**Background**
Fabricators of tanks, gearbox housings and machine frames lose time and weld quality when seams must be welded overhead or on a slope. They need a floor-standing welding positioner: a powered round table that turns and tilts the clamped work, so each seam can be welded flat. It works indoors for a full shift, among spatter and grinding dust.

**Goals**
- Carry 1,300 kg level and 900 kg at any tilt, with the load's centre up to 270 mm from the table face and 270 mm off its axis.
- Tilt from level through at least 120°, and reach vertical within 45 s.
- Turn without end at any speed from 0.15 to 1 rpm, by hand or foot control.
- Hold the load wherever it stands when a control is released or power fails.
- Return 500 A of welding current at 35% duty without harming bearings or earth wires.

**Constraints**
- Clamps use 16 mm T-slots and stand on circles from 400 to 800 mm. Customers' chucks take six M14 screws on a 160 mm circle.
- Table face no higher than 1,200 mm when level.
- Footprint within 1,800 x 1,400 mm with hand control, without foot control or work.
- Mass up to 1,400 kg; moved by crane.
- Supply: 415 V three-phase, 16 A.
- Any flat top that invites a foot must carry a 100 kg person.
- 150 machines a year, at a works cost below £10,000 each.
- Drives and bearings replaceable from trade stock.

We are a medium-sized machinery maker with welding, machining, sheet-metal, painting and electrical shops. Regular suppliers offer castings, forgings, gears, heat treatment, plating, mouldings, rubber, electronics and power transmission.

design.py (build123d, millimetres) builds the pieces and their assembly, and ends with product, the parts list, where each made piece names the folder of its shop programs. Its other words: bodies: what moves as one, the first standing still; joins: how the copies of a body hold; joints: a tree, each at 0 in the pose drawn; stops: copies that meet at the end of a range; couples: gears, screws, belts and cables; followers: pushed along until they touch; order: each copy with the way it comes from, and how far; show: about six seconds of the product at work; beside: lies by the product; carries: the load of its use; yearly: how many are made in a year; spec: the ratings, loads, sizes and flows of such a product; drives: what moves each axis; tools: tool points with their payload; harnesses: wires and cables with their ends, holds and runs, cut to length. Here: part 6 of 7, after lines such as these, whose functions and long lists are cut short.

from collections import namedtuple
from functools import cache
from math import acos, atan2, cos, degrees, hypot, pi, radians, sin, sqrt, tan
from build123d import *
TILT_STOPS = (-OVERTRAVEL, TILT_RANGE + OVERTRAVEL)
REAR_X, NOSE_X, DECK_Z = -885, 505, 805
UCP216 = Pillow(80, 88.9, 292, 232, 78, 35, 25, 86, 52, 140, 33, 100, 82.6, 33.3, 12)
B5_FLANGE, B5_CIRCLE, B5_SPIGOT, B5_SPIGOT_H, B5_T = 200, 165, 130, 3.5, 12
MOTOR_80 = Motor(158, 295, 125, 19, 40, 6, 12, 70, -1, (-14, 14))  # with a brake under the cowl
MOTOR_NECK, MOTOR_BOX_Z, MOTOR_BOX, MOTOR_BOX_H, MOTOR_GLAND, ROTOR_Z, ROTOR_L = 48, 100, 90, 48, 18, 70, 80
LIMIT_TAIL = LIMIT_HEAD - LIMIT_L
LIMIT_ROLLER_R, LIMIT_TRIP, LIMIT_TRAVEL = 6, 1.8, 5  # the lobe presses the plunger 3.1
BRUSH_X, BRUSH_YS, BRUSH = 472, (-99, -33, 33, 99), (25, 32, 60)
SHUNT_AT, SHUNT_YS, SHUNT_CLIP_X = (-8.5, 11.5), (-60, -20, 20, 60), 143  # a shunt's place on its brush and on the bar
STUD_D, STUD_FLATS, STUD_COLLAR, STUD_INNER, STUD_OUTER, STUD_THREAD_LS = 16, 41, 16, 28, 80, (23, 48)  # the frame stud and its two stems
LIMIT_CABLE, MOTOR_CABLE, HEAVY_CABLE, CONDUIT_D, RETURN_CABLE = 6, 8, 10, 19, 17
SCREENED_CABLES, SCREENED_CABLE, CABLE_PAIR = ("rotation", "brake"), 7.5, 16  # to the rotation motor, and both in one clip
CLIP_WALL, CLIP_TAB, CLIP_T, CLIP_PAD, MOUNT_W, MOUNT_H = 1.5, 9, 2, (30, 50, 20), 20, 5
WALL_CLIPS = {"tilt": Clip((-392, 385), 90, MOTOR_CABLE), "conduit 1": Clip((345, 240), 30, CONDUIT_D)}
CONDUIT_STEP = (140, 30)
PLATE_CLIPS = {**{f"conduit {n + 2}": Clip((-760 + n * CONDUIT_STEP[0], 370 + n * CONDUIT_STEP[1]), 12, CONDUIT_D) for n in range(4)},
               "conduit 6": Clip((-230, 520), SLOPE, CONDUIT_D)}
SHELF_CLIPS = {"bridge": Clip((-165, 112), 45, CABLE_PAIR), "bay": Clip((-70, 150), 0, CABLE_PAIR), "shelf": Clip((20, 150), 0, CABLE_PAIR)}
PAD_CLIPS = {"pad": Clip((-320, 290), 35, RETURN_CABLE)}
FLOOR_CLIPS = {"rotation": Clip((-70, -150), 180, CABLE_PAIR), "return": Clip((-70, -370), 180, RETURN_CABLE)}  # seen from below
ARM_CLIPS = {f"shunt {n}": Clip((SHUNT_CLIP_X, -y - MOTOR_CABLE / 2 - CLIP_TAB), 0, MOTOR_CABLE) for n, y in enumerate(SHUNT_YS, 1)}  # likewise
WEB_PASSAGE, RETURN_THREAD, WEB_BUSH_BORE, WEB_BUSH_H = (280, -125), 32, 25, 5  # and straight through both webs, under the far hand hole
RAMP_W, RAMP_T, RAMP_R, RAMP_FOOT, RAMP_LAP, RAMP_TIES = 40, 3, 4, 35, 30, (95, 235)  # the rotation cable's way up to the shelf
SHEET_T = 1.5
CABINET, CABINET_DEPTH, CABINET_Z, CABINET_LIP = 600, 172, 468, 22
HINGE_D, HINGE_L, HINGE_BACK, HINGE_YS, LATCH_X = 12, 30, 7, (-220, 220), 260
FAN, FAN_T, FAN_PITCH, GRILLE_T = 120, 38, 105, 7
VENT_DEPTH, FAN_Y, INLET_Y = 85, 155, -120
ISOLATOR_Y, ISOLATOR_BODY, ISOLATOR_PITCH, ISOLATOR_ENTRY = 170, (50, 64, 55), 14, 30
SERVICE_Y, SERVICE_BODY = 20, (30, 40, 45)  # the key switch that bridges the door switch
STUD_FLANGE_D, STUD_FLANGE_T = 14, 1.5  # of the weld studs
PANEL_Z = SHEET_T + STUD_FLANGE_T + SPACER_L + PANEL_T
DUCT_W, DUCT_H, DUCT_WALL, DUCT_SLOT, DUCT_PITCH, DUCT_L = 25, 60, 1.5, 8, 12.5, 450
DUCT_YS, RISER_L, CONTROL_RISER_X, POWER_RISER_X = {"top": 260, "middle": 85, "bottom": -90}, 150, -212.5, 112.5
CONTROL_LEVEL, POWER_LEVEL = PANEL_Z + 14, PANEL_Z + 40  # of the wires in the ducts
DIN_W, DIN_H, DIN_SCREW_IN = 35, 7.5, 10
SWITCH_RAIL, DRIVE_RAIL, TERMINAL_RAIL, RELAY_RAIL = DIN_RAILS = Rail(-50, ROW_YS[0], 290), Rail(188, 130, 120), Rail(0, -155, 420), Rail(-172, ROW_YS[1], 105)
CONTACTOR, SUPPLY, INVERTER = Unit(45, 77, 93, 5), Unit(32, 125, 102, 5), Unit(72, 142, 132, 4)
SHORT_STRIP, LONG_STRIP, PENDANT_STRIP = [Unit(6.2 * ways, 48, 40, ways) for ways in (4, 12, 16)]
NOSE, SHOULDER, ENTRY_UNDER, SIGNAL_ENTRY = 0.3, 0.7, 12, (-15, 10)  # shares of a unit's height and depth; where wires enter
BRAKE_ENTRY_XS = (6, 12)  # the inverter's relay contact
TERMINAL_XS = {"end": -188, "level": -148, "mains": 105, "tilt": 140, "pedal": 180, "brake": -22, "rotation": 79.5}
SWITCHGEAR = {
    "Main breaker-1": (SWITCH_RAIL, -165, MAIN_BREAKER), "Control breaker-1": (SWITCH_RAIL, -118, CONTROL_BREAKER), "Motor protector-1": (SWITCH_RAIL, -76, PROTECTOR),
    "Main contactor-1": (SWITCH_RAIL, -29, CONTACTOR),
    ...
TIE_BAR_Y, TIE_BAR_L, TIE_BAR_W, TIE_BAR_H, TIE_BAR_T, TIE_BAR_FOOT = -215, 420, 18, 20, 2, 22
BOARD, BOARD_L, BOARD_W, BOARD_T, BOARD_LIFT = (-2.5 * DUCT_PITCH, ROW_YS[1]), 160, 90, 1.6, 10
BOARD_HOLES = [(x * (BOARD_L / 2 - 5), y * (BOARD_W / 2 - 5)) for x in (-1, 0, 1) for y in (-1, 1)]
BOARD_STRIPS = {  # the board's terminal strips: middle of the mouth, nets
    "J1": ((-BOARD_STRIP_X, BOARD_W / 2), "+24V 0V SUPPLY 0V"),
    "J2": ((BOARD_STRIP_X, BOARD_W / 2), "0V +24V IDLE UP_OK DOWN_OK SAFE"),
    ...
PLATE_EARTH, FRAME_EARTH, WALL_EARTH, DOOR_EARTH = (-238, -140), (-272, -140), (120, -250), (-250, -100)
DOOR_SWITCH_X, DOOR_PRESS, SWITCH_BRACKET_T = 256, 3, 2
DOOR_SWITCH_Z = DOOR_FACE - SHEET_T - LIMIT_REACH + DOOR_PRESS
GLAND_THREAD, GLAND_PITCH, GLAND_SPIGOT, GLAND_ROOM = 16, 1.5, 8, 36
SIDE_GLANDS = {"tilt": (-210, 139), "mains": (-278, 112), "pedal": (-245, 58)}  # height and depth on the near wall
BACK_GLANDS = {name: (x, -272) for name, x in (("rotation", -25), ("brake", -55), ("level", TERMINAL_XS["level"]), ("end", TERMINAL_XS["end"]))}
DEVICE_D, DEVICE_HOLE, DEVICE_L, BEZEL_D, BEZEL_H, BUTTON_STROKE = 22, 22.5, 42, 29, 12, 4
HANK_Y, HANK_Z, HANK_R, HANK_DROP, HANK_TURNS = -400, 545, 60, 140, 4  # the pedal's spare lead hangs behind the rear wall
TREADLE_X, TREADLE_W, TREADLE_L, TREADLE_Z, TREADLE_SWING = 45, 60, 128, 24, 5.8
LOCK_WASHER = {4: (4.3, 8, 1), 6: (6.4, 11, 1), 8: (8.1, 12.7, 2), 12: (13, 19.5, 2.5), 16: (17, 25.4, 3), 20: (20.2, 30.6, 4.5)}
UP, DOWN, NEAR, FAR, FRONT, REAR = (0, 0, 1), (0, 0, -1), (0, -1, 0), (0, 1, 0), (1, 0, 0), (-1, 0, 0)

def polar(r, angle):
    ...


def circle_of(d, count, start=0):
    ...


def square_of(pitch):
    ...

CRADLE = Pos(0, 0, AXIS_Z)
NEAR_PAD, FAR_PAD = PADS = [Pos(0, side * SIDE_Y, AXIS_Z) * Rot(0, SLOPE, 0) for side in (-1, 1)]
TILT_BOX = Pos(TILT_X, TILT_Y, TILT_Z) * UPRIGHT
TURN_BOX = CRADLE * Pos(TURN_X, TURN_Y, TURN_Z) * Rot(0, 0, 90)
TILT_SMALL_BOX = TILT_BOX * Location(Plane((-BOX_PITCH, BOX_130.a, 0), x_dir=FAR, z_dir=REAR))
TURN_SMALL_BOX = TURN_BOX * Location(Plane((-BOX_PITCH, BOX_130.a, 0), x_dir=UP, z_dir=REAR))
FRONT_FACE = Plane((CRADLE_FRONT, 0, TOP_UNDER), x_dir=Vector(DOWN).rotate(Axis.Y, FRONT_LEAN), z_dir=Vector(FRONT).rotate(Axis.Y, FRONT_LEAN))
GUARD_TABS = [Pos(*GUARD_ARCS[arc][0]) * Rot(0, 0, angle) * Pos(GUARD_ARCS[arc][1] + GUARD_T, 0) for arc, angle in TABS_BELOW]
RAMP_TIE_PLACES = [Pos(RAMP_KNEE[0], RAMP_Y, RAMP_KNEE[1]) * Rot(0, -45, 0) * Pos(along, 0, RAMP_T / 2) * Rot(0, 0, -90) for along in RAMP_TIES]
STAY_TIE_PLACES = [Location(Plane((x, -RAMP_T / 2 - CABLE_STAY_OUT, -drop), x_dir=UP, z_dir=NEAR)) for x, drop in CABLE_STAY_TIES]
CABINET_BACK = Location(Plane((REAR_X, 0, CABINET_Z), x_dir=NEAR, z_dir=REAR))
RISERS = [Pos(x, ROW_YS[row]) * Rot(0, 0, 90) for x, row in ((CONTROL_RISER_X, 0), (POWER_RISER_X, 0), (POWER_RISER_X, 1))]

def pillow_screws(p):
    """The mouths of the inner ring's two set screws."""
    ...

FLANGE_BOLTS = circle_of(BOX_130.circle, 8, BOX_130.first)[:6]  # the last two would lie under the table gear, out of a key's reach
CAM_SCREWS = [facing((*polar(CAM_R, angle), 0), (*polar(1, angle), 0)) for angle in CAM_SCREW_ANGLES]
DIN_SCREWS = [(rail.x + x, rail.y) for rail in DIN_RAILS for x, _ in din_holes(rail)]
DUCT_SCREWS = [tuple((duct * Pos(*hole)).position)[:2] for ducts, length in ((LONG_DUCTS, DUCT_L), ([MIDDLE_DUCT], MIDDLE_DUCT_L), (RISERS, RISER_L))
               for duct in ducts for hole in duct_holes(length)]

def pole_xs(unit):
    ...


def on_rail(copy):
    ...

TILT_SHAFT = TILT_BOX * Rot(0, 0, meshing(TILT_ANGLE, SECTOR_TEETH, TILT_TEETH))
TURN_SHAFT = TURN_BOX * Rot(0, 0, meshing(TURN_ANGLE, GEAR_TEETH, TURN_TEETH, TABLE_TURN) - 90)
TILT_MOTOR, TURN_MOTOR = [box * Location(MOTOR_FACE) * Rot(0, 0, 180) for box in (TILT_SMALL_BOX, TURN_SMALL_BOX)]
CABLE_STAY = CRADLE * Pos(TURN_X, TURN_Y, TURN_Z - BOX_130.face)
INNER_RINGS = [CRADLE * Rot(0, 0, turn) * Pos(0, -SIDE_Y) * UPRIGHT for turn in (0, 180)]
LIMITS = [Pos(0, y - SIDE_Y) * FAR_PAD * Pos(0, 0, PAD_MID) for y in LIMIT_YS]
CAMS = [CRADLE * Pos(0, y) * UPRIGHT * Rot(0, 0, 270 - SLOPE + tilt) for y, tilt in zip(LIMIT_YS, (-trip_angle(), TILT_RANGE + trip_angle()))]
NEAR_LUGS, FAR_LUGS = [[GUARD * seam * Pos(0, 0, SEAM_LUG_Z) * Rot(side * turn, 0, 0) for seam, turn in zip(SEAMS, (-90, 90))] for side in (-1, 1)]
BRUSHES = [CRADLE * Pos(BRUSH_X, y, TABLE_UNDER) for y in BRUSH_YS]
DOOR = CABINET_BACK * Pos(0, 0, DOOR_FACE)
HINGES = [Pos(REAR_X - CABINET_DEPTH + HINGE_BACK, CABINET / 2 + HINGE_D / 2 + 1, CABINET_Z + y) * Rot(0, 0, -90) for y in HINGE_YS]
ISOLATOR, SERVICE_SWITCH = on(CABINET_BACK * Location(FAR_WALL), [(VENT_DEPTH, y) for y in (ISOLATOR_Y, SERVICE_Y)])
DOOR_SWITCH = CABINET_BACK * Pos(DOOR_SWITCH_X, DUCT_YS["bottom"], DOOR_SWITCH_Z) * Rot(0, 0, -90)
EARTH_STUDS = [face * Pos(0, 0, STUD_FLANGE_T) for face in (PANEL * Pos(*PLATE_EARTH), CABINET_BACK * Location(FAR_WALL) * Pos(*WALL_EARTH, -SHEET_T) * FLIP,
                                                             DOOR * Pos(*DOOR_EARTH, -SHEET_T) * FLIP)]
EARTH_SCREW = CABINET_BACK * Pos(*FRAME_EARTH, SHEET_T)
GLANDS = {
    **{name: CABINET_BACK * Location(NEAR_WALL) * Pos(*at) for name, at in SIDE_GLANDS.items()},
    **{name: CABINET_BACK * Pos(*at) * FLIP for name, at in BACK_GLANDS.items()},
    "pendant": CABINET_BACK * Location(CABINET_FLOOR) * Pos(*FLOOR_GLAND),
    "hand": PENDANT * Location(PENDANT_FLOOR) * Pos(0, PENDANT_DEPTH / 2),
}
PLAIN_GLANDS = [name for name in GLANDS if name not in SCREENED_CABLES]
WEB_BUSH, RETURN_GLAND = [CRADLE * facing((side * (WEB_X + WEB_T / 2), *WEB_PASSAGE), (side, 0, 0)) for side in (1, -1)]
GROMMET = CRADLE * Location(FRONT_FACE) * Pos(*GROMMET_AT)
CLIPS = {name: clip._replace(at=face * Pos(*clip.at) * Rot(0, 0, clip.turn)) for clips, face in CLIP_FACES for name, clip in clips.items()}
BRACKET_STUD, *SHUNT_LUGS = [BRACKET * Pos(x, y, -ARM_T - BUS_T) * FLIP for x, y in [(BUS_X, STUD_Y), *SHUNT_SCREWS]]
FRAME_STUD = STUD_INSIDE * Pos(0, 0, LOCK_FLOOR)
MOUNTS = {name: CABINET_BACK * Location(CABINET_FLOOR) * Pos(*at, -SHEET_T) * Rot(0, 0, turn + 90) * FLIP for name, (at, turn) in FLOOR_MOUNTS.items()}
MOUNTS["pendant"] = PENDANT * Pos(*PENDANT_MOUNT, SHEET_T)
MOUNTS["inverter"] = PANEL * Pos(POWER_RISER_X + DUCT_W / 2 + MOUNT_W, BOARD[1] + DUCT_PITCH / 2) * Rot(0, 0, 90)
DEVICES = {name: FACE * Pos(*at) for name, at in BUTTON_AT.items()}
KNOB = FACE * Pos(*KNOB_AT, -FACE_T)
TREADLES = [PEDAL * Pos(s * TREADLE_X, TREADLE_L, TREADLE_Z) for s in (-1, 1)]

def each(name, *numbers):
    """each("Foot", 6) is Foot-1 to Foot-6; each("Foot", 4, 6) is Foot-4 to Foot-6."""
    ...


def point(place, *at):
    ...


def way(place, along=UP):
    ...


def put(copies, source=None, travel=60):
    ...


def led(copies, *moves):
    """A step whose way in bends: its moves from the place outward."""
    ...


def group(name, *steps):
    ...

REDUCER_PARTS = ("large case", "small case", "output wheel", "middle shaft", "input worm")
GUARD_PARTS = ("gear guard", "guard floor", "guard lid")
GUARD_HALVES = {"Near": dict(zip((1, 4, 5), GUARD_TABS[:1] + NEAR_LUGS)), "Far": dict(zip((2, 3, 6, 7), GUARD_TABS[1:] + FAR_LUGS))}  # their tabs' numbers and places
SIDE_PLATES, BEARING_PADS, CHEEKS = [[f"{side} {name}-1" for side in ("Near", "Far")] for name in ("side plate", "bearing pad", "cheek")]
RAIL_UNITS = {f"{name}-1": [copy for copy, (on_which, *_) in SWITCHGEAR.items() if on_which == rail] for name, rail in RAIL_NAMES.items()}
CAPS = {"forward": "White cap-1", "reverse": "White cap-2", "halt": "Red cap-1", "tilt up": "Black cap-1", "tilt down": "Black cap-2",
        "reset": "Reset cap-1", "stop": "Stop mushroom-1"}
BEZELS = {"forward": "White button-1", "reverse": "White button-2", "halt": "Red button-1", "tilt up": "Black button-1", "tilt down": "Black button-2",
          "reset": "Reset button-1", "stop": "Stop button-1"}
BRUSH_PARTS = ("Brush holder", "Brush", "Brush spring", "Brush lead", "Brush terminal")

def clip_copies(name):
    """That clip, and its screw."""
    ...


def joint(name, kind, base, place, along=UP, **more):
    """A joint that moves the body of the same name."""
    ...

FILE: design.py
JOINTS = [
    joint("tilt", "hinge", "frame", CRADLE, FAR, moves="cradle", range=list(TILT_STOPS)),
    joint("rotation", "hinge", "cradle", CRADLE, moves="table"),
    joint("tilt pinion", "hinge", "frame", TILT_BOX, DOWN),
    joint("tilt middle shaft", "hinge", "frame", TILT_SMALL_BOX),
    joint("tilt rotor", "hinge", "frame", TILT_MOTOR),
    joint("rotation pinion", "hinge", "cradle", TURN_BOX),
    joint("rotation middle shaft", "hinge", "cradle", TURN_SMALL_BOX),
    joint("rotation rotor", "hinge", "cradle", TURN_MOTOR),
    joint("level switch", "slide", "frame", LIMITS[0], range=[LIMIT_TRIP - LIMIT_TRAVEL, LIMIT_TRIP]),
    joint("end switch", "slide", "frame", LIMITS[1], range=[-LIMIT_TRAVEL, 0]),
    joint("door switch", "slide", "frame", DOOR_SWITCH, range=[DOOR_PRESS - LIMIT_TRAVEL, DOOR_PRESS]),
    joint("door", "hinge", "frame", HINGES[0], DOWN, range=[0, 189], after={"latch": 90}, holds_by="hand", lifts_off=True),
    joint("latch", "hinge", "door", DOOR * Pos(LATCH_X, 0), range=[0, 90], holds_by=["Latch housing-1", "Latch insert-1"]),
    joint("isolator", "hinge", "frame", ISOLATOR, range=[0, 90], holds_by=["Isolator-1", "Isolator handle-1"]),
    joint("service key", "hinge", "frame", SERVICE_SWITCH, range=[0, 90], holds_by=["Service switch-1", "Service barrel-1"]),
    joint("speed knob", "hinge", "frame", KNOB, range=[-135, 135], holds_by=["Potentiometer-1", "Speed knob-1"]),
    # the stop button also turns, to let go of its latch
    *[joint(f"{name} button", "slide", "frame", DEVICES[name], DOWN, range=[0, BUTTON_STROKE], holds_by=[BEZELS[name], cap]) for name, cap in CAPS.items()],
    *[joint(f"{side} treadle", "hinge", "frame", TREADLES[n], FRONT, range=[0, TREADLE_SWING], holds_by=["Pedal base-1", f"Treadle-{n + 1}"]) for n, side in enumerate(("left", "right"))],
]


def gearing(axis, wheel, ratio, stages):
    """Spur pair, large worm stage, small worm stage."""
    name = axis.lower()
    return [
        {"follows": f"{name} pinion", "drive": name, "ratio": -ratio, "between": [f"{axis} pinion-1", wheel]},
        {"follows": f"{name} middle shaft", "drive": f"{name} pinion", "ratio": stages[1], "between": [f"{axis} middle shaft-1", f"{axis} output wheel-1"], "unit": True},
        {"follows": f"{name} rotor", "drive": f"{name} middle shaft", "ratio": stages[0], "between": [f"{axis} input worm-1", f"{axis} middle shaft-1"], "unit": True},
    ]


def geared_motor(axis, motor, bolts):
    return group(f"{axis.lower()} reducer", put([f"{axis} {part}-1" for part in REDUCER_PARTS]),
                 put([f"{axis} motor case-1", f"{axis} motor shaft-1"], DOWN),
                 *[led(bolt, (0, 0, -27), (0, 5 * way(motor, (x, y, 0))[1], 0)) for bolt, (x, y) in zip(bolts, circle_of(B5_CIRCLE, 4, 45))])


def pillow_block(name, n):
    return [f"{name} {part}-{n}" for part in ("housing", "outer ring", "inner ring")] + each(f"{name} seal", 2 * n - 1, 2 * n)


OFF_PAD, DOWN_PAD = way(NEAR_PAD), way(NEAR_PAD, FRONT)
GLAND_COPIES = {"tilt": "Motor gland-1", "mains": "Large gland-1", "pedal": "Large gland-2", "rotation": "Screen gland-1", "brake": "Screen gland-2",
                "level": "Small gland-1", "end": "Small gland-2", "pendant": "Large gland-3", "hand": "Large gland-4"}
GLAND_NUTS = {name: f"{kind} nut-{n}" for kind, names in (("Gland", PLAIN_GLANDS), ("Screen", SCREENED_CABLES)) for n, name in enumerate(names, 1)}
REVERSING_PAIR = ("Tilt contactor-1", "Contactor interlock-1", "Tilt contactor-2")


def gland_steps(opening, *names):
    """Each gland from outside, its nut through the box's opening."""
    return [step for name in names for step in (put(GLAND_COPIES[name], way(GLANDS[name]), 20),
                                                led(GLAND_NUTS[name], way(GLANDS[name], (0, 0, -40)), (0, 0, 30), opening))]


def clip_steps(*names):
    return [put(copy, way(CLIPS[name].at), 30) for name in names for copy in clip_copies(name)]


def shaft_end(n, source):
    return [put(f"{part}-{n}", source) for part in ("End washer", "End lock washer", "End bolt")]


def keyed_pinion(axis, shaft, n):
    """The keys, then the hot pinion."""
    return [put([f"Long key-{n}", f"Short key-{2 * n - 1}"], way(shaft, FRONT)), put(f"Short key-{2 * n}", way(shaft, REAR)),
            put(f"{axis} pinion-1", way(shaft), 70), *shaft_end(2 * n - 1, way(shaft))]


def guard_steps(side, source):
    """A half is welded up aside, and slid in under the table."""
    band, floor, lid = [f"{side} {part}-1" for part in GUARD_PARTS]
    tabs = [put(f"Guard tab-{n}", way(tab, FRONT)) for n, tab in GUARD_HALVES[side].items()]
    return [group(f"{side.lower()} guard", put(band), put(floor, DOWN), put(lid, UP), *tabs), put(f"@{side.lower()} guard", source, 800)]


def earth_stud(n):
    """The nut comes off again for the ring lug"""
    return [put(f"{part}-{n}", way(EARTH_STUDS[n - 1]), 20) for part in ("Earth stud", "Stud lock washer", "Stud nut")]


ORDER = [
    # the frame
    put("Rail-1"), put("Nose cap-1", FRONT), put("Tail cap-1", REAR), put(each("Foot", 3), NEAR, 130), put(each("Cross tube", 4), FAR),
    put("Rail-2", FAR), put("Nose cap-2", FRONT), put("Tail cap-2", REAR), put(each("Foot", 4, 6), FAR, 130),
    put(SIDE_PLATES, UP),
    group("shelf", put("Shelf-1"), put(each("Shelf rib", 2), DOWN)), put("@shelf", UP, 520),
    put("Rear wall-1", REAR), put(each("Knee doubler", 2), FRONT), put(each("Stiffener", 2), UP), put("Clip pad-1", NEAR), put(["Pendant rest-1", "Lead hook-1"], REAR),
    put(each("Lifting eye", 2), NEAR), put(each("Lifting eye", 3, 4), FAR),
    put(BEARING_PADS, OFF_PAD), put(each("Pad stop", 2), OFF_PAD), put(each("Levelling screw", 6), UP, 30),

    *clip_steps(*WALL_CLIPS, *PLATE_CLIPS, *PAD_CLIPS, *SHELF_CLIPS), put("Cable ramp-1", UP), put("Ramp screw-1", FRONT), put("Ramp screw-2", UP),
    put("Stud lock plate-1", NEAR), put(each("Lock plate washer", 2), NEAR), put(each("Lock plate screw", 2), NEAR), put("Frame stud-1", NEAR, 100),
    *[put(copy, FAR, 80) for copy in ("Stud bush-1", "Frame stud washer-1", "Conical washer-2", *each("Frame stud nut", 2, 3))],
    # the tilt drive
    group("tilt drive",
          put("Drive base-1"), put(["Pedestal-1", *each("Reducer pad", 2)], UP), put(each("Reducer shim", 2), UP),
          geared_motor("Tilt", TILT_MOTOR, each("Motor bolt", 4)), put("@tilt reducer", UP, 200),
          *[led(f"Reducer foot bolt-{n}", (0, 0, 35), (17 * x, 0, 0), (0, 200 * y, 0)) for n, (x, y) in enumerate(square_of(2), 1)],
          put("Reducer stay-1", FRONT, 100), led("Stay bolt-1", (0, 0, -26), (0, 200, 0)), led("Stay bolt-2", (0, 0, -26), (0, -200, 0)), put(each("Stay screw", 2), FRONT),
          group("pinion guard", put("Pinion guard plate-1"), put("Pinion guard-1", NEAR)), put("@pinion guard", NEAR, 80), put(each("Pinion guard screw", 2), NEAR),
          # the reducer's bolts are tightened once the shaft has lined it up with the pedestal
          group("tilt shaft", put("Tilt shaft-1"), put(["Steady inner ring-1", "Steady outer ring-1"], FAR, 240), *keyed_pinion("Tilt", TILT_SHAFT, 1)),
          put("@tilt shaft", NEAR, 320), *shaft_end(2, FAR)),
    led("@tilt drive", (0, 12, 0), (0, 0, 560)), put(each("Base dowel", 2), UP), put(each("Base washer", 4), UP, 420), put(each("Base bolt", 4), UP, 460),
    # the cradle with spindle, rotation drive and sector
    group("cradle",
          put("Cradle top-1"), put("Bearing tube-1", DOWN), put("Drive pad-1", DOWN), put(each("Cradle web", 2), DOWN, 300),
          put(each("Cradle bulkhead", 2), DOWN, 300), put("Cradle floor-1", DOWN),
          group("near cheek", put("Near cheek-1"), put("Trunnion-1", NEAR)), put("@near cheek", NEAR),
          group("far cheek", put("Far cheek-1"), put("Trunnion-2", FAR)), put("@far cheek", FAR), put("Grease nipple-4", REAR, 30),
          geared_motor("Rotation", TURN_MOTOR, each("Motor bolt", 5, 8)), put("@rotation reducer", DOWN, 320),
          put(each("Flange lock washer", len(FLANGE_BOLTS)), UP), put(each("Reducer flange bolt", len(FLANGE_BOLTS)), UP),
          put("Upper bearing cup-1", UP, 70), put("Lower bearing cup-1", DOWN, 90), put("Upper bearing cone-1", UP, 70), put("Upper seal-1", UP),
          # the spindle is pressed through its seal into the upper cone, which a sleeve backs from below
          group("spindle", put("Spindle-1"), put("Table gear-1", DOWN, 420), put(each("Gear bolt", 8), UP), put(each("Table dowel", 2), UP)), put("@spindle", UP, 360),
          put("Lower bearing cone-1", DOWN, 100), put("Tab washer-1", DOWN, 80), put("Locknut-1", DOWN, 80),
          group("end cover", put("End cover-1"), put("Lower seal-1", UP), put("Grease nipple-3", DOWN)), put("@end cover", DOWN), put(each("End cover screw", 6), DOWN),
          group("rotation shaft", put("Rotation shaft-1"), *keyed_pinion("Rotation", TURN_SHAFT, 2)), put("@rotation shaft", UP, 320), *shaft_end(4, DOWN),
          put("Web bush-1", FRONT), put("Return gland-1", REAR, 40), *clip_steps(*FLOOR_CLIPS), put("Cable stay-1", DOWN), put(each("Cable stay bolt", 2), DOWN),
          group("sector", put("Sector web-1"), put("Sector rim-1", DOWN), put(each("Sector end plate", 2), UP), put(each("Stop dog", 2), FAR)), put("@sector", NEAR, 180),
          put(each("Sector bolt", 6), NEAR), put(each("Sector dowel", 2), NEAR),
          *[step for n, cam in enumerate(CAMS) for step in (
              put(f"Limit cam-{n + 1}", FAR, 160), *[put(f"Cam set screw-{k}", way(cam * mouth), 20) for k, mouth in enumerate(CAM_SCREWS, 2 * n + 1)])],
          put(pillow_block("Pillow", 1), NEAR, 120), put(pillow_block("Pillow", 2), FAR, 120),
          *[put(f"Pillow set screw-{n}", way(place), 12) for n, place in enumerate([ring * mouth for ring in INNER_RINGS for mouth in pillow_screws(UCP216)], 1)],
          put(each("Grease nipple", 2), FRONT, 20)),
    led("@cradle", (20, 0, 10), (30, 0, 30), (90, 0, 8), (0, 5.5, 0), (500, 0, 500)),
    put(each("Pillow washer", 4), OFF_PAD), put(each("Pillow lock washer", 4), OFF_PAD), put(each("Pillow bolt", 4), OFF_PAD, 80), put(each("Jack screw", 4), DOWN_PAD, 70),
    group("limit switches", put("Switch carrier-1"), *[put([f"Limit switch-{n}", f"Limit plunger-{n}"], NEAR) for n in (2, 1)], put(each("Limit switch screw", 2), NEAR)),
    led("@limit switches", way(FAR_PAD, (0, 0, -60)), (0, 0, -125), (0, -15, 0), (0, 0, -80), (700, 0, 0)),
    led(each("Carrier screw", 2), way(FAR_PAD, (0, 0, -30)), (0, -8, 0), (0, 0, -220), (700, 0, 0)),
    put("Dial-1", NEAR), put("Dial screw-1", NEAR), put("Pointer-1", NEAR), put("Pointer screw-1", NEAR),
    # brush gear and table
    group("brush gear", put("Bracket bar-1"), put("Bracket arm-1", FRONT), put("Brush bracket-1", UP), put("Bracket gusset-1", UP),
          *[put([f"{name}-{n}" for name in BRUSH_PARTS], FRONT) for n in range(1, 5)], put(each("Holder screw", 4), REAR, 30),
          put("Bus bar-1", DOWN), put([*each("Shunt screw", 4), "Bracket stud-1"], DOWN), put("Bracket stud nut-1", UP), *clip_steps(*ARM_CLIPS)),
    put("Bracket insulator-1", FRONT), put("@brush gear", FRONT), *[put(each(f"Bracket {part}", 2), FRONT) for part in ("bush", "washer", "screw")],
    put("Table-1", UP), put(each("Table bolt", 8), UP, 110),
    # once the welding return is laid: its lug's nut, the front cover, which slides along it, and the gear guard
    put("Conical washer-1", NEAR), put("Frame stud nut-1", NEAR),
    group("front cover", put("Front cover-1"), put("Grommet-1", FRONT_FACE.z_dir)),
    *[led(copies, FRONT_FACE.z_dir * 20, (0, 70, 0), FRONT_FACE.z_dir * 200) for copies in ("@front cover", each("Front cover screw", 6))],
    *guard_steps("Near", NEAR), *guard_steps("Far", FAR),
    *[led(f"Guard screw-{n}", (0, 0, 20), way(tab, (20, 0, 0)), (0, 500 if n > 1 else -500, 0)) for n, tab in enumerate(GUARD_TABS, 1)],
    *[led(f"Seam {part}-{n}", way(lug, (0, 0, 30)), (-40 * (n - 1), 0, 0), (0, 700 * side, 0))
      for part, lugs, side in (("screw", NEAR_LUGS, -1), ("nut", FAR_LUGS, 1)) for n, lug in enumerate(lugs, 1)],
    # the cabinet
    group("cabinet",
          put("Cabinet-1"), put(["Tie tab-1", *each("Panel stud", 4)], REAR, 180), *earth_stud(2),
          group("sealing frame", put("Sealing frame-1"), put("Switch bracket-1", FRONT)), put("@sealing frame", REAR),
          put(each("Hinge pin", 2), FAR), *gland_steps((-200, 0, 0), *SIDE_GLANDS, *BACK_GLANDS, "pendant"), led(each("Tie mount", 2), (0, 0, 40), (-200, 0, 0)),
          put("Fan-1", FAR), put("Grille-1", NEAR), put(each("Grille screw", 4), NEAR),
          put("Grille-2", FAR), put(each("Grille screw", 5, 8), FAR), put(each("Grille nut", 4), NEAR)),
    put("@cabinet", REAR), put(each("Cabinet washer", 4), REAR, 200), put(each("Cabinet screw", 4), REAR, 200),
    put("Stud lock washer-4", REAR, 20), put("Frame earth screw-1", REAR, 20), put(each("Plate spacer", 4), REAR, 200),
    group("switchgear",
          put("Mounting plate-1"), put(each("Standoff", len(BOARD_HOLES)), FRONT), *earth_stud(1), put([*RAIL_UNITS, "Tie bar-1", "Tie mount-4"], REAR),
          put([*each("Long duct", 2), "Middle duct-1"], REAR), put(each("Short duct", len(RISERS)), REAR, 80),
          put([*each("DIN rail screw", len(DIN_SCREWS)), *each("Duct screw", len(DUCT_SCREWS)), *each("Tie bar screw", 2)], REAR, 80),
          group("reversing pair", put(REVERSING_PAIR[0]), *[put(copy, NEAR) for copy in REVERSING_PAIR[1:]]), put("@reversing pair", REAR),
          *[put([unit for unit in units if unit not in REVERSING_PAIR], REAR) for units in RAIL_UNITS.values()],
          put("Relay board-1", REAR), put(each("Board screw", len(BOARD_HOLES)), REAR)),
    put("@switchgear", REAR, 200), put(each("Panel washer", 4), REAR, 200), put(each("Panel nut", 4), REAR, 200),
    put(["Limit switch-3", "Limit plunger-3"], REAR, 80), put(each("Interlock screw", 2), FAR),
    led("Isolator-1", (0, -15, 0), (-20, 0, 0), (0, -25, 0), (-200, 0, 0)), put("Ring nut-9", FAR), put("Isolator handle-1", FAR), put("Motor gland-2", FRONT),
    led(["Service switch-1", "Service barrel-1"], (0, -16, 0), (-55, 0, 0), (0, -25, 0), (-200, 0, 0)), put("Ring nut-10", FAR),
    # pendant and pedal
    put("Pendant hook-1", NEAR), put(each("Hook screw", 2), NEAR),
    group("pendant",
          put("Pendant box-1"), put("Pendant hanger-1", UP), put("Pendant handle-1", REAR), led(each("Handle screw", 2), (40, 0, 0), (0, -100, 0)),
          put("Pendant handle-2", FRONT), led(each("Handle screw", 3, 4), (-40, 0, 0), (0, -100, 0)), *gland_steps((0, -100, 0), "hand"),
          led("Pendant earth screw-1", (0, 0, 30), (0, -100, 0)), put("Earth lock washer-1", DOWN), put("Earth nut-1", DOWN), put("Tie mount-3", NEAR, 100)),
    led("@pendant", (0, 0, 13), (0, -100, 0)),
    put(["Pedal base-1", "Pedal hood-1", *each("Treadle", 2)], UP),
    # once the cables are in: face, door and covers
    put([*each("Long duct cover", 2), "Middle duct cover-1"], REAR, 130), put(each("Short duct cover", len(RISERS)), REAR, 130),
    group("pendant face", put("Pendant face-1"), *[put([BEZELS[name], cap], NEAR) for name, cap in CAPS.items()],
          put(each("Ring nut", 7), FAR), put("Potentiometer-1", FAR), put("Potentiometer nut-1", NEAR), put("Speed knob-1", NEAR)),
    put("@pendant face", NEAR), put(each("Face screw", 4), NEAR),
    group("door",
          put("Cabinet door-1"), *earth_stud(3), put("Sealing frame-2", FRONT), put(each("Hinge socket", 2), FAR), put("Door gasket-1", FRONT),
          put(["Latch housing-1", "Latch insert-1"], REAR), put("Ring nut-8", FRONT), put("Latch tongue-1", FRONT), put("Latch washer-1", FRONT), put("Latch screw-1", FRONT)),
    led("@door", (0, 0, HINGE_L + 2), (0, 14, 0), (-60, 0, 0)),
    put("Name plate-1", NEAR), put(each("Name plate screw", 2), NEAR),
    group("deck", put("Deck beam-1"), put(each("Long bearer", 2), FRONT), put("Deck beam-2", FRONT), put(["Long bearer-3", "Short bearer-1"], FRONT),
          put(["Near rung-1", "Far rung-1"], FRONT), put("Deck cover-1", UP)),
    put("@deck", UP), put(each("Deck washer", 4), UP), put(each("Deck lock washer", 4), UP), put(each("Deck screw", 4), UP),
]


# ================================================================ wiring
# Supplies and loads:
#   415 V 3~ 5 A by the mains cable (L) -> isolator (1L) -> main breaker (2L) -> phase relay, and main contactor (3L)
#     -> inverter -> rotation cable -> rotation motor in delta, 3.3 A
#     -> motor protector (4L) -> current relay (6L1) -> two tilt contactors, interlocked by contacts and by a rocker -> tilt cable -> tilt motor and its brake rectifier, 2.6 A
#        the rated lift draws 2.15 A; the current relay trips 0.1 s after 2.55 A, which is the reducer's rated torque
#        at a jam or a steel stop the reducer's clutch slips, at 1.16 times that torque and 2.8 A, until the relay has cut the drives
#   24 V 2.5 A from the power supply (SUPPLY), behind the control breaker (5L) -> fuse on the relay board (+24V) -> fan, and
#     watch relay (WATCH) -> door switch (SHUT) -> phase relay (PHASED) -> current relay (LOAD_OK) -> rotation motor's thermal switch (READY) -> the safety relay's supply
#     the service key bridges the door switch alone, to set the inverter and the current relay with the door open
#     +24V -> mirror contacts of both tilt contactors (UP_OPEN, IDLE) and of the main contactor (CHECK_OK) -> the safety relay's feedback input
#     the safety relay watches that loop and both contacts of the stop button (STOP1, STOP2); it closes only on RESET, with all three contactors open
#     IDLE, UP_OK or DOWN_OK holds the watch relay: a tilt contactor that stays in after its button or limit switch has opened cuts the drives within 0.6 s
#     +24V -> safety relay (SAFE) -> main contactor's coil, and the lamp in the reset button
#     SAFE -> tilt buttons (UP, DOWN) -> level and end switch (UP_OK, DOWN_OK) -> the other contactor's NC contact -> coil
#     SAFE -> halt button (HOLD) -> the relay that lets any run command pass, and the forward and reverse buttons (FWD, REV), which relays latch
#     +24V -> treadles (JOG), which run while held and cancel the latches; after a halt or a reset nothing runs until both treadles have been up
#     the relays give the inverter its run commands; its start lockout ignores one that stands at power-up, such as a jammed button's
#     the pendant's potentiometer divides the inverter's 10 V
#     SUPPLY -> safety relay (BRAKE_FEED) -> the inverter's relay, closed while the motor has torque (BRAKE) -> brake cable -> rotation brake, 1 A
#   earth: mains cable -> earth bar -> frame and cabinet, mounting plate, supply, inverter, motors, switches, pedal, pendant; cabinet -> door
#     0V is bonded to the earth bar, so a chafed control wire blows the fuse and starts nothing
#     the rotation cable (the inverter's phases) and the brake cable (24 V) each have a screen, earthed in the EMC glands of cabinet and motor
#   welding return, 600 A a third of the time, insulated from cradle and frame: table -> brushes -> shunts -> bus bar -> return cable -> frame stud
STOP_NETS, COMMAND_NETS, BRAKE_NETS = "STOP1 STOP1_OK STOP2 STOP2_OK RESET", BOARD_STRIPS["J3"][1].removeprefix("WATCH SHUT "), "BRAKE 0V LOAD_OK READY"
FIELD_NETS = {"end": "DOWN DOWN_OK PE", "level": "UP UP_OK PE", "brake": BRAKE_NETS, "rotation": "RU RV RW PE", "mains": "L1 L2 L3 PE", "tilt": "TU TV TW PE",
              "pedal": "+24V JOG_FWD JOG_REV PE", "pendant": f"{STOP_NETS} {COMMAND_NETS} PE"}
FIELD_BLOCKS = {**{name: f"Terminal block-{n}" for n, name in enumerate(TERMINAL_XS, 1)}, "pendant": "Pendant terminals-1"}
SIGNAL_BLOCKS, FERRULE_L = ("end", "level", "pedal", "pendant"), 5
Port = namedtuple("Port", "duct at nets end")  # terminals that are wired together from one slot of a duct; at: in the cabinet


def entries(copy, side, first, count):
    """Where wires enter a unit on a rail, along its top (side 1) or its bottom (side -1)."""
    rail, x, unit = SWITCHGEAR[copy]
    return [(x + pole, rail.y + side * unit.h / 2, PANEL_Z + DIN_H + SHOULDER * unit.d - ENTRY_UNDER) for pole in pole_xs(unit)[first:first + count]]


def ferrules(copy, at, side, pins):
    return {"on": copy, "by": "ferrule", "at": point(CABINET_BACK, *at), "out": [0, 0, side], "pins": {str(n): point(CABINET_BACK, *pin) for n, pin in enumerate(pins, 1)}}


def port(copy, duct, nets, pins):
    x, y, z = (sum(along) / len(pins) for along in zip(*pins))
    at = ((x // DUCT_PITCH + 0.5) * DUCT_PITCH, y, z)
    return Port(duct, at, nets.split(), ferrules(copy, at, 1 if DUCT_YS[duct] > y else -1, pins))


def rail_port(copy, duct, nets, first=0):
    side = 1 if DUCT_YS[duct] > SWITCHGEAR[copy][0].y else -1
    return port(copy, duct, nets, entries(copy, side, first, len(nets.split())))


def wall_port(copy, duct, y, nets):
    """The terminals of a switch in the far wall."""
    x, ways = SHEET_T + ISOLATOR_ENTRY - CABINET / 2, len(nets.split())
    return port(copy, duct, nets, [(x, y, VENT_DEPTH + (k - (ways - 1) / 2) * ISOLATOR_PITCH) for k in range(ways)])


def isolator_port(duct, side, nets):
    return wall_port("Isolator-1", duct, ISOLATOR_Y + side * ISOLATOR_BODY[1] / 2, nets)


def board_port(ref, duct):
    (x, y), nets = BOARD_STRIPS[ref]
    return Port(duct, (BOARD[0] + x, BOARD[1] + y, CONTROL_LEVEL), nets.split(), {"board": "Relay board-1", "ref": ref})


def ring(copy, place, out):
    return {"on": copy, "by": "ring M6", "at": point(place, 0, 0, LOCK_WASHER[6][2]), "out": out, "row": way(place)}


def lead_port(copy, duct, nets, at, out):
    return Port(duct, at, nets.split(), {"on": copy, "by": "lead", "at": point(CABINET_BACK, *at), "out": out, "row": NEAR, "pitch": 2})


def duct_paths(level, ports, risers):
    """Corners of each path, and how it is laid: through the risers, along the ducts from slot to slot, and out of a slot to each port."""
    paths, stations = {}, {duct: {p.at[0] for p in ports.values() if p.duct == duct} for duct in DUCT_YS}
    for n in risers:
        x, y, _ = RISERS[n - 1].position
        ducts = sorted(DUCT_YS, key=lambda duct: abs(DUCT_YS[duct] - y))[:2]
        paths[tuple((x, DUCT_YS[duct], level) for duct in ducts)] = {"in": f"Short duct-{n}", "cover": "ties"}
        stations.update({duct: stations[duct] | {x} for duct in ducts})
    for duct, y in DUCT_YS.items():
        xs = sorted(stations[duct])
        paths.update({((a, y, level), (b, y, level)): {"in": DUCT_COPIES[duct]} if max(-a, b) < DUCT_L / 2 else {} for a, b in zip(xs, xs[1:])})
    for duct, (x, y, z), *_ in ports.values():
        start, side = DUCT_YS[duct], 1 if y > DUCT_YS[duct] else -1
        bends = [(x, start + side * (DUCT_W / 2 + 3), min(z, level + 6)), (x, y - 0.35 * (y - start), z)] if y != start else []
        paths[((x, start, level), *bends, (x, y, z))] = {}
    return paths


def duct_harness(name, level, colour, ports, links, risers=()):
    """Single wires that lie in the ducts at one level; risers: the numbers of the short ducts that they take."""
    paths, names, holds, wires = duct_paths(level, ports, risers), {p.at: end for end, p in ports.items()}, {}, []
    for node in sorted({corner for path in paths for corner in (path[0], path[-1])} - set(names)):
        meeting = [path for path in paths if node in (path[0], path[-1])]
        if len(meeting) == 2 and not any("cover" in paths[path] for path in meeting):  # only a corner
            first, second = [path if path[0] == node else path[::-1] for path in meeting]
            paths = {**{path: how for path, how in paths.items() if path not in meeting}, first[::-1] + second[1:]: {}}
        else:
            names[node] = f"branch {len(holds) + 1}"
            holds[names[node]] = {"at": point(CABINET_BACK, *node), "along": NEAR}
    runs = [{"via": [names[start], *[point(CABINET_BACK, *corner) for corner in corners], names[end]], "dressed": True, **how}
            for (start, *corners, end), how in paths.items()]

    def pin(end, net):
        """The terminal of that net which has the fewest wires so far."""
        return min((f"{end}.{n}" for n, has in enumerate(ports[end].nets, 1) if has == net), key=lambda name: sum(name in wire for wire in wires))

    for nets, size, amps, *chain in links:
        for start, end in zip(chain, chain[1:]):
            for net in nets.split():
                wires.append([net, pin(start, net), pin(end, net), f"{size} mm2 {'green-yellow' if net == 'PE' else colour}", 0 if net == "PE" else amps])
    ends = {end: p.end if p.end.get("on", "Relay board-1") in ON_PANEL else {**p.end, "after": "Pedal base-1"} for end, p in ports.items()}
    return {"name": name, "after": "Board screw-1", "ends": ends, "holds": holds, "runs": runs, "wires": wires}


ON_PANEL = [*SWITCHGEAR, "Relay board-1", "Earth stud-1"]  # wired on the bench; the rest once the panel is in the cabinet
DUCT_COPIES = {"top": "Long duct-1", "middle": "Middle duct-1", "bottom": "Long duct-2"}
POWER_PORTS = {
    **{name: rail_port(FIELD_BLOCKS[name], "bottom", FIELD_NETS[name]) for name in ("mains", "tilt", "rotation")},
    "phase relay": rail_port("Phase relay-1", "middle", "2L1 2L2 2L3"), "current relay": rail_port("Current relay-1", "middle", "4L1 6L1", 1),
    **{f"{name} earth": rail_port(FIELD_BLOCKS[name], "bottom", "PE", FIELD_NETS[name].split().index("PE")) for name in SIGNAL_BLOCKS},
    **{f"earth bar {name}": rail_port("Earth bar-1", "bottom", "PE " * ways, first) for name, first, ways in (("left", 0, 2), ("middle", 3, 4), ("right", 7, 4))},
    "plate": Port("bottom", (*PLATE_EARTH, PANEL_Z + STUD_FLANGE_T + 3), ["PE"], ring("Earth stud-1", EARTH_STUDS[0], UP)),
    "frame": Port("bottom", (*FRAME_EARTH, SHEET_T + 3), ["PE"], ring("Frame earth screw-1", EARTH_SCREW, UP)),
    "isolator in": isolator_port("middle", -1, "L1 L2 L3"), "breaker out": rail_port("Main breaker-1", "middle", "2L1 2L2 2L3"),
    "control breaker in": rail_port("Control breaker-1", "top", "2L1 2L2"), "control breaker out": rail_port("Control breaker-1", "middle", "5L1 5L2"),
    "contactor in": rail_port("Main contactor-1", "top", "2L1 2L2 2L3"), "contactor out": rail_port("Main contactor-1", "middle", "3L1 3L2 3L3"),
    "protector in": rail_port("Motor protector-1", "top", "3L1 3L2 3L3"), "protector out": rail_port("Motor protector-1", "middle", "4L1 4L2 4L3"),
    "up in": rail_port("Tilt contactor-1", "top", "6L1 4L2 4L3"), "up out": rail_port("Tilt contactor-1", "middle", "TU TV TW"),
    "down in": rail_port("Tilt contactor-2", "top", "6L1 4L2 4L3"), "down out": rail_port("Tilt contactor-2", "middle", "TW TV TU"),
    "supply in": rail_port("Power supply-1", "top", "5L1 5L2 PE"),
    "inverter in": rail_port("Inverter-1", "top", "3L1 3L2 3L3 PE"), "inverter out": rail_port("Inverter-1", "bottom", "RU RV RW PE"),
}
POWER_LINKS = [  # nets, mm2, amps, and the terminals that they join in turn
    ("L1 L2 L3", 1.5, 5, "mains", "isolator in"),
    ("2L1 2L2 2L3", 1.5, 5, "breaker out", "contactor in"),
    ("2L1 2L2 2L3", 1.5, 0.01, "breaker out", "phase relay"),
    ("2L1 2L2", 1.5, 0.3, "contactor in", "control breaker in"),
    ("5L1 5L2", 0.75, 0.3, "control breaker out", "supply in"),
    ("3L1 3L2 3L3", 1.5, 4.7, "contactor out", "protector in", "inverter in"),
    ("4L2 4L3", 1.5, 2.6, "protector out", "up in", "down in"),
    ("4L1", 1.5, 2.6, "protector out", "current relay"), ("6L1", 1.5, 2.6, "current relay", "up in", "down in"),
    ("TU TV TW", 1.5, 2.6, "up out", "down out", "tilt"),
    ("RU RV RW PE", 1.5, 3.3, "inverter out", "rotation"),
    *[("PE", 2.5, 0, "earth bar left", end) for end in ("frame", "plate")],
    *[("PE", 0.75, 0, "earth bar middle", f"{name} earth") for name in SIGNAL_BLOCKS],
    *[("PE", size, 0, "earth bar right", end) for end, size in (("mains", 2.5), ("tilt", 1.5), ("inverter in", 1.5), ("supply in", 0.75))],
]
ISOLATOR_PORTS = {"isolator out": isolator_port("top", 1, "1L1 1L2 1L3"), "breaker in": rail_port("Main breaker-1", "top", "1L1 1L2 1L3")}
SIGNAL_PORTS = {
    **{name: rail_port(FIELD_BLOCKS[name], "bottom", FIELD_NETS[name].removesuffix(" PE")) for name in SIGNAL_BLOCKS},
    "J3": board_port("J3", "bottom"), "J4": board_port("J4", "bottom"), "earth bar": rail_port("Earth bar-1", "bottom", "0V", 11),
    "door": lead_port("Limit switch-3", "bottom", "WATCH SHUT", (DOOR_SWITCH_X, DUCT_YS["bottom"], DOOR_SWITCH_Z + LIMIT_TAIL), FRONT),
    "service": wall_port("Service switch-1", "bottom", SERVICE_Y - SERVICE_BODY[1] / 2, "WATCH SHUT"),
    "phase relay": rail_port("Phase relay-1", "bottom", "SHUT PHASED", 1), "current relay": rail_port("Current relay-1", "bottom", "SHUT 0V PHASED LOAD_OK"),
    "safety relay": rail_port("Safety relay-1", "bottom", f"READY {STOP_NETS} SAFE BRAKE_FEED"), "brake": rail_port(FIELD_BLOCKS["brake"], "bottom", BRAKE_NETS),
    "brake relay": port("Inverter-1", "bottom", "BRAKE_FEED BRAKE",
                        [(SWITCHGEAR["Inverter-1"][1] + x, DRIVE_RAIL.y - INVERTER.h / 2, PANEL_Z + DIN_H + SIGNAL_ENTRY[1]) for x in BRAKE_ENTRY_XS]),
}
SIGNAL_LINKS = [
    (COMMAND_NETS, 0.5, 0.5, "J3", "pendant"), (STOP_NETS, 0.5, 0.05, "safety relay", "pendant"), ("SAFE", 0.5, 0.6, "safety relay", "J3"),
    ("SHUT", 0.5, 0.2, "J3", "current relay", "phase relay", "service"), ("PHASED", 0.5, 0.1, "phase relay", "current relay"),
    ("LOAD_OK 0V", 0.5, 0.1, "current relay", "brake"), ("READY", 0.5, 0.1, "brake", "safety relay"),
    ("BRAKE_FEED", 0.5, 1, "safety relay", "brake relay"), ("BRAKE", 0.5, 1, "brake relay", "brake"), ("0V", 0.5, 1, "brake", "J3"),
    *[(FIELD_NETS[name].removesuffix(" PE"), 0.5, 0.3, "J4", name) for name in ("end", "level", "pedal")],
    ("WATCH SHUT", 0.5, 0.2, "J4", "door"), ("WATCH", 0.5, 0.2, "J3", "service"),
    ("0V", 0.5, 0, "pendant", "earth bar"),
]
CONTROL_PORTS = {
    "J1": board_port("J1", "middle"), "J2": board_port("J2", "middle"),
    "supply out": rail_port("Power supply-1", "top", "SUPPLY 0V", 3),
    "safety relay": rail_port("Safety relay-1", "middle", "0V CHECK_OK +24V SUPPLY", 4),
    "main top": rail_port("Main contactor-1", "top", "CHECK_OK SAFE", 3), "main bottom": rail_port("Main contactor-1", "middle", "IDLE 0V", 3),
    "up top": rail_port("Tilt contactor-1", "top", "UP_OPEN DOWN_OK UP_COIL", 3), "up bottom": rail_port("Tilt contactor-1", "middle", "+24V DOWN_COIL 0V", 3),
    "down top": rail_port("Tilt contactor-2", "top", "UP_OPEN UP_OK DOWN_COIL", 3), "down bottom": rail_port("Tilt contactor-2", "middle", "IDLE UP_COIL 0V", 3),
    "fan": lead_port("Fan-1", "top", "+24V 0V", (CABINET / 2 - FAN_T / 2, FAN_Y + FAN / 2, VENT_DEPTH - FAN / 2 + 10), UP),
}
CONTROL_LINKS = [
    ("SUPPLY 0V", 0.75, 2, "supply out", "J1"),
    ("SUPPLY +24V 0V", 0.5, 1, "J1", "safety relay"),
    ("+24V", 0.5, 0.1, "J2", "up bottom"), ("UP_OPEN", 0.5, 0.1, "up top", "down top"), ("IDLE", 0.5, 0.1, "down bottom", "J2", "main bottom"),
    ("CHECK_OK", 0.5, 0.05, "main top", "safety relay"),
    ("+24V 0V", 0.5, 0.2, "J1", "fan"),
    ("SAFE", 0.5, 0.3, "J2", "main top"),
    ("UP_OK", 0.5, 0.3, "J2", "down top"), ("UP_COIL", 0.5, 0.3, "down bottom", "up top"),
    ("DOWN_OK", 0.5, 0.3, "J2", "up top"), ("DOWN_COIL", 0.5, 0.3, "up bottom", "down top"),
    ("0V", 0.5, 0.5, "J2", "down bottom", "up bottom", "main bottom"),
]


def signal_cable():
    """Screened, it crosses the power duct squarely."""
    (x, z), ((_, row), nets) = SIGNAL_ENTRY, BOARD_STRIPS["J5"]
    inverter = {"on": "Inverter-1", "by": "ferrule", "at": point(on_rail("Inverter-1"), x, -INVERTER.h / 2, z), "out": DOWN, "row": NEAR, "pitch": 5}
    cores = [[net, str(n), str(n), colour, 0.01] for n, (net, colour) in enumerate(zip(nets.split(), ("white", "brown", "green", "yellow", "grey", "pink")), 1)]
    return {"name": "Inverter signals", "after": "Board screw-1", "ends": {"board": {"board": "Relay board-1", "ref": "J5"}, "inverter": inverter}, "holds": mount_hold("inverter", 6.1),
            "runs": [["board", 94, "mount", 82, "inverter"]], "cables": [{"kind": "6x0.25 screened cable", "d": 6.1, "from": "board", "to": "inverter", "cores": cores}]}


def gland_hold(copy, place, thread=GLAND_THREAD):
    return {"by": copy, "at": point(place, 0, 0, thread + 2), "along": way(place)}


def clip_holds(*names):
    return {name: {"by": clip_copies(name)[0], "at": point(place, 0, d / 2 + CLIP_TAB, d / 2 + CLIP_WALL), "along": way(place, FRONT)}
            for name, (place, _, d) in CLIPS.items() if name in names}


def tie_hold(copy, place, cable_d):
    return {"tie": copy, "at": point(place, 0, 0, cable_d / 2), "along": way(place, FAR)}


def mount_hold(name, cable_d):
    return {"mount": tie_hold(f"Tie mount-{list(MOUNTS).index(name) + 1}", MOUNTS[name] * Pos(0, 0, MOUNT_H), cable_d)}


def motor_end(copy, place, motor, n=0):
    gland = ((motor.d + MOTOR_BOX_H) / 2, motor.gland_side * (MOTOR_BOX / 2 + MOTOR_GLAND), MOTOR_BOX_Z + motor.glands[n])
    return {"on": copy, "by": "lead", "at": point(place, *gland), "out": way(place, (0, motor.gland_side, 0))}


def field_cable(name, size, d, far_end, holds, run, colours, amps):
    """One cable from its terminals, over the tie bar and through its gland, to what it serves."""
    nets, block_copy = FIELD_NETS[name].split(), FIELD_BLOCKS[name]
    x, y, z = SWITCHGEAR[block_copy][1], TERMINAL_RAIL.y - SHORT_STRIP.h / 2, PANEL_Z + TIE_BAR_H + d / 2
    tie = {"tie": "Tie bar-1", "at": point(CABINET_BACK, x, TIE_BAR_Y, z), "along": DOWN}
    cores = [[net, str(n), str(n), colour, 0 if net == "PE" else amps] for n, (net, colour) in enumerate(zip(nets, colours), 1)]
    return {"name": f"{name.capitalize()} cable", "after": "Pedal base-1", "ends": {"x": ferrules(block_copy, (x, y, z), -1, entries(block_copy, -1, 0, len(nets))), "far": far_end},
            "holds": {"tie": tie, "gland": gland_hold(GLAND_COPIES[name], GLANDS[name]), **holds}, "runs": [["x", y - FERRULE_L - TIE_BAR_Y, "tie", *run, "far"]],
            "cables": [{"kind": f"{len(nets)}x{size} cable", "d": d, "from": "x", "to": "far", "cores": cores}]}


def join_trunk(harness, name, cable, *tail):
    """Adds a field cable, whose run ends at the trunk, to a harness that it shares with another; tail: its run from the trunk on."""
    own = {key: f"{name} {key}" for key in (*cable["ends"], *cable["holds"])}
    for kind in ("ends", "holds"):
        harness[kind].update({own[key]: value for key, value in cable[kind].items()})
    harness["runs"] += [[own.get(stop, stop) for stop in cable["runs"][0][:-1]], [*tail, own["far"]]]
    harness["cables"].append({**cable["cables"][0], "from": own["x"], "to": own["far"]})


def rotation_harness():
    """One screened cable for the motor, another for its brake and thermal switch; their moving loop has a glass braid against spatter."""
    holds = {**{f"ramp {n}": tie_hold("Cable ramp-1", place, CABLE_PAIR) for n, place in enumerate(RAMP_TIE_PLACES, 1)}, **clip_holds(*SHELF_CLIPS, "rotation"),
             **{f"stay {n}": tie_hold("Cable stay-1", CABLE_STAY * place, CABLE_PAIR) for n, place in enumerate(STAY_TIE_PLACES, 1)}}
    loop = {"via": ["shelf", 810, [-200, 164, 370], [0, 164, 375], [80, 164, 470], [15, 164, 560], "rotation"], "cover": "sleeve"}
    runs = [["ramp 1", RAMP_TIES[1] - RAMP_TIES[0], "ramp 2", 145, "bridge", 125, "bay", 90, "shelf"], loop, ["rotation", 150, "stay 2", 75, "stay 1"]]
    harness = {"name": "Rotation cables", "after": "Pedal base-1", "ends": {}, "holds": holds, "runs": runs, "cables": []}
    kinds = (("rotation", PHASES, 3.3, (180, 99, 119)), ("brake", ("red", "blue", "white", "violet"), 1, (105, 100, 120)))
    for n, (name, colours, amps, (to_gland, to_ramp, to_motor)) in enumerate(kinds):
        motor = motor_end("Rotation motor case-1", TURN_MOTOR, MOTOR_80, n)
        cable = field_cable(name, "1 screened flex", SCREENED_CABLE, motor, {}, [to_gland, "gland", to_ramp, "ramp 1"], colours, amps)
        join_trunk(harness, name, cable, "stay 1", to_motor)
    return harness

def limit_harness():
    """Both switches' cables share a conduit along the rear wall and the far side plate, out of the spatter's way."""
    clips = clip_holds("conduit 1", *PLATE_CLIPS)
    holds = {**clips, "mouth": {"at": [-852, 255, 212], "along": [-0.3, 0.9, 0.3]}, "tail": {"at": [-192, 474, 580], "along": [0.7, -0.3, 0.7]}}
    trunk = ["mouth", *[stop for pair in zip((95, 264, *[round(hypot(*CONDUIT_STEP), 1)] * 3, 117), clips) for stop in pair], 71, "tail"]
    harness = {"name": "Limit cables", "after": "Pedal base-1", "ends": {}, "holds": holds, "runs": [{"via": trunk, "cover": "conduit 14"}], "cables": []}
    for n, (name, to_mouth, from_tail) in enumerate((("level", 145, 132), ("end", 104, 127))):
        switch = {"on": f"Limit switch-{n + 1}", "by": "lead", "at": point(LIMITS[n], 0, 0, LIMIT_TAIL), "out": way(LIMITS[n], DOWN)}
        cable = field_cable(name, 0.75, LIMIT_CABLE, switch, {}, [92, "gland", to_mouth, "mouth"], ("black", "grey", "green-yellow"), 0.3)
        join_trunk(harness, name, cable, "tail", from_tail)
    return harness


def brush_shunt(n):
    """It carries a brush's share of the welding current past the holder and its spring; the loop above its clip follows the brush's wear."""
    ends = {"brush": {"on": f"Brush-{n}", "by": "lead", "at": point(BRUSHES[n - 1], *SHUNT_AT, -BRUSH[2]), "out": DOWN},
            "bar": {"on": f"Shunt screw-{n}", "by": "ring M8", "at": point(SHUNT_LUGS[n - 1]), "out": FRONT, "row": DOWN}}
    return {"name": f"Brush shunt {n}", "after": "Bracket screw-1", "ends": ends, "holds": clip_holds(f"shunt {n}"), "runs": [["brush", 142, f"shunt {n}", 37, "bar"]],
            "wires": [["WELD", "brush.1", "bar.1", "16 mm2 silicone flex black", RETURN_AMPS / len(BRUSHES)]]}


def welding_return():
    """Through the cradle's box, back under its floor, and in a wide loop to the frame."""
    palm = FRAME_STUD * Rot(0, 0, -30) * Pos(-STUD_D, 0, STUD_COLLAR)  # of the lug, which lies on the collar and reaches past its washer
    ends = {"bar": {"on": "Bracket stud-1", "by": "ring M12", "at": point(BRACKET_STUD), "out": REAR, "row": DOWN, "fitted_in_place": True},
            "frame": {"on": "Frame stud-1", "by": "ring M16", "at": point(palm), "out": way(palm, REAR), "row": NEAR}}
    holds = {"rear web": gland_hold("Return gland-1", RETURN_GLAND, RETURN_THREAD), **clip_holds("return", "pad")}
    through_box = [point(CRADLE, 345, 95, 79), point(GROMMET, -22, 0, 33), point(GROMMET, 34, 0, -50), point(CRADLE, 165, 195, -55), point(WEB_BUSH, 0, 0, 55)]  # clear of the cover's inside
    loop = {"via": ["return", 900, [70, 395, 510], [90, 425, 300], [-40, 450, 215], [-190, 463, 310], "pad"], "cover": "sleeve"}  # glass braid against spatter
    runs = [{"via": ["bar", 708, *through_box, "rear web"], "dressed": True}, ["rear web", 295, [-205, 335, 604], "return"], loop, ["pad", 133, "frame"]]
    return {"name": "Welding return", "after": "Bracket screw-1", "ends": ends, "holds": holds, "runs": runs,
            "wires": [["WELD", "bar.1", "frame.1", "120 mm2 silicone flex black", RETURN_AMPS]]}


RETURN_AMPS = 345  # heats as 600 A a third of the time
PHASES = ("brown", "black", "grey", "green-yellow")
PENDANT_CORES = {"STOP1": ("stop.1", "red"), "STOP1_OK": ("stop.2", "red-blue"), "STOP2": ("stop.3", "white-green"), "STOP2_OK": ("stop.4", "brown-green"),
                 "RESET": ("reset.2", "grey-pink"), "SAFE": ("tilt up.1", "orange"), "HOLD": ("halt.2", "yellow"), "FWD": ("forward.2", "green"),
                 "REV": ("reverse.2", "violet"), "UP": ("tilt up.2", "grey"), "DOWN": ("tilt down.2", "white"), "0V": ("reset.4", "blue"),
                 "+10V": ("speed.1", "brown"), "SPEED": ("speed.2", "pink"), "AGND": ("speed.3", "black"), "PE": ("earth.1", "green-yellow")}
PENDANT_LINKS = [("STOP1_OK", "stop.2", "reset.1"), ("SAFE", "tilt up.1", "reset.3"), ("SAFE", "reset.3", "tilt down.1"), ("SAFE", "tilt down.1", "halt.1"),
                 ("HOLD", "halt.2", "forward.1"), ("HOLD", "forward.1", "reverse.1")]
PENDANT_LEADS = {"far": {"mount": 105, "tilt up": 130, "tilt down": 130, "stop": 95, "reset": 120, "earth": 110},
                 "mount": {"forward": 135, "reverse": 120, "halt": 120, "speed": 148}}


def pedal_hank():
    """The turns in which the pedal's spare lead hangs on its hook, from the wall outward."""
    top, points = HANK_Z + HEAVY_CABLE / 2 - HANK_R + 1, []
    for turn in range(HANK_TURNS):
        for angle, z in ((0, top), (90, top), (180, top), (180, top - HANK_DROP), (270, top - HANK_DROP), (360, top - HANK_DROP)):
            back, up = polar(HANK_R, angle)
            points.append(point(Pos(REAR_X - (HEAVY_CABLE + 2) * (turn + 0.5 + angle / 360), HANK_Y - back, z + up)))
    return points[:-2]
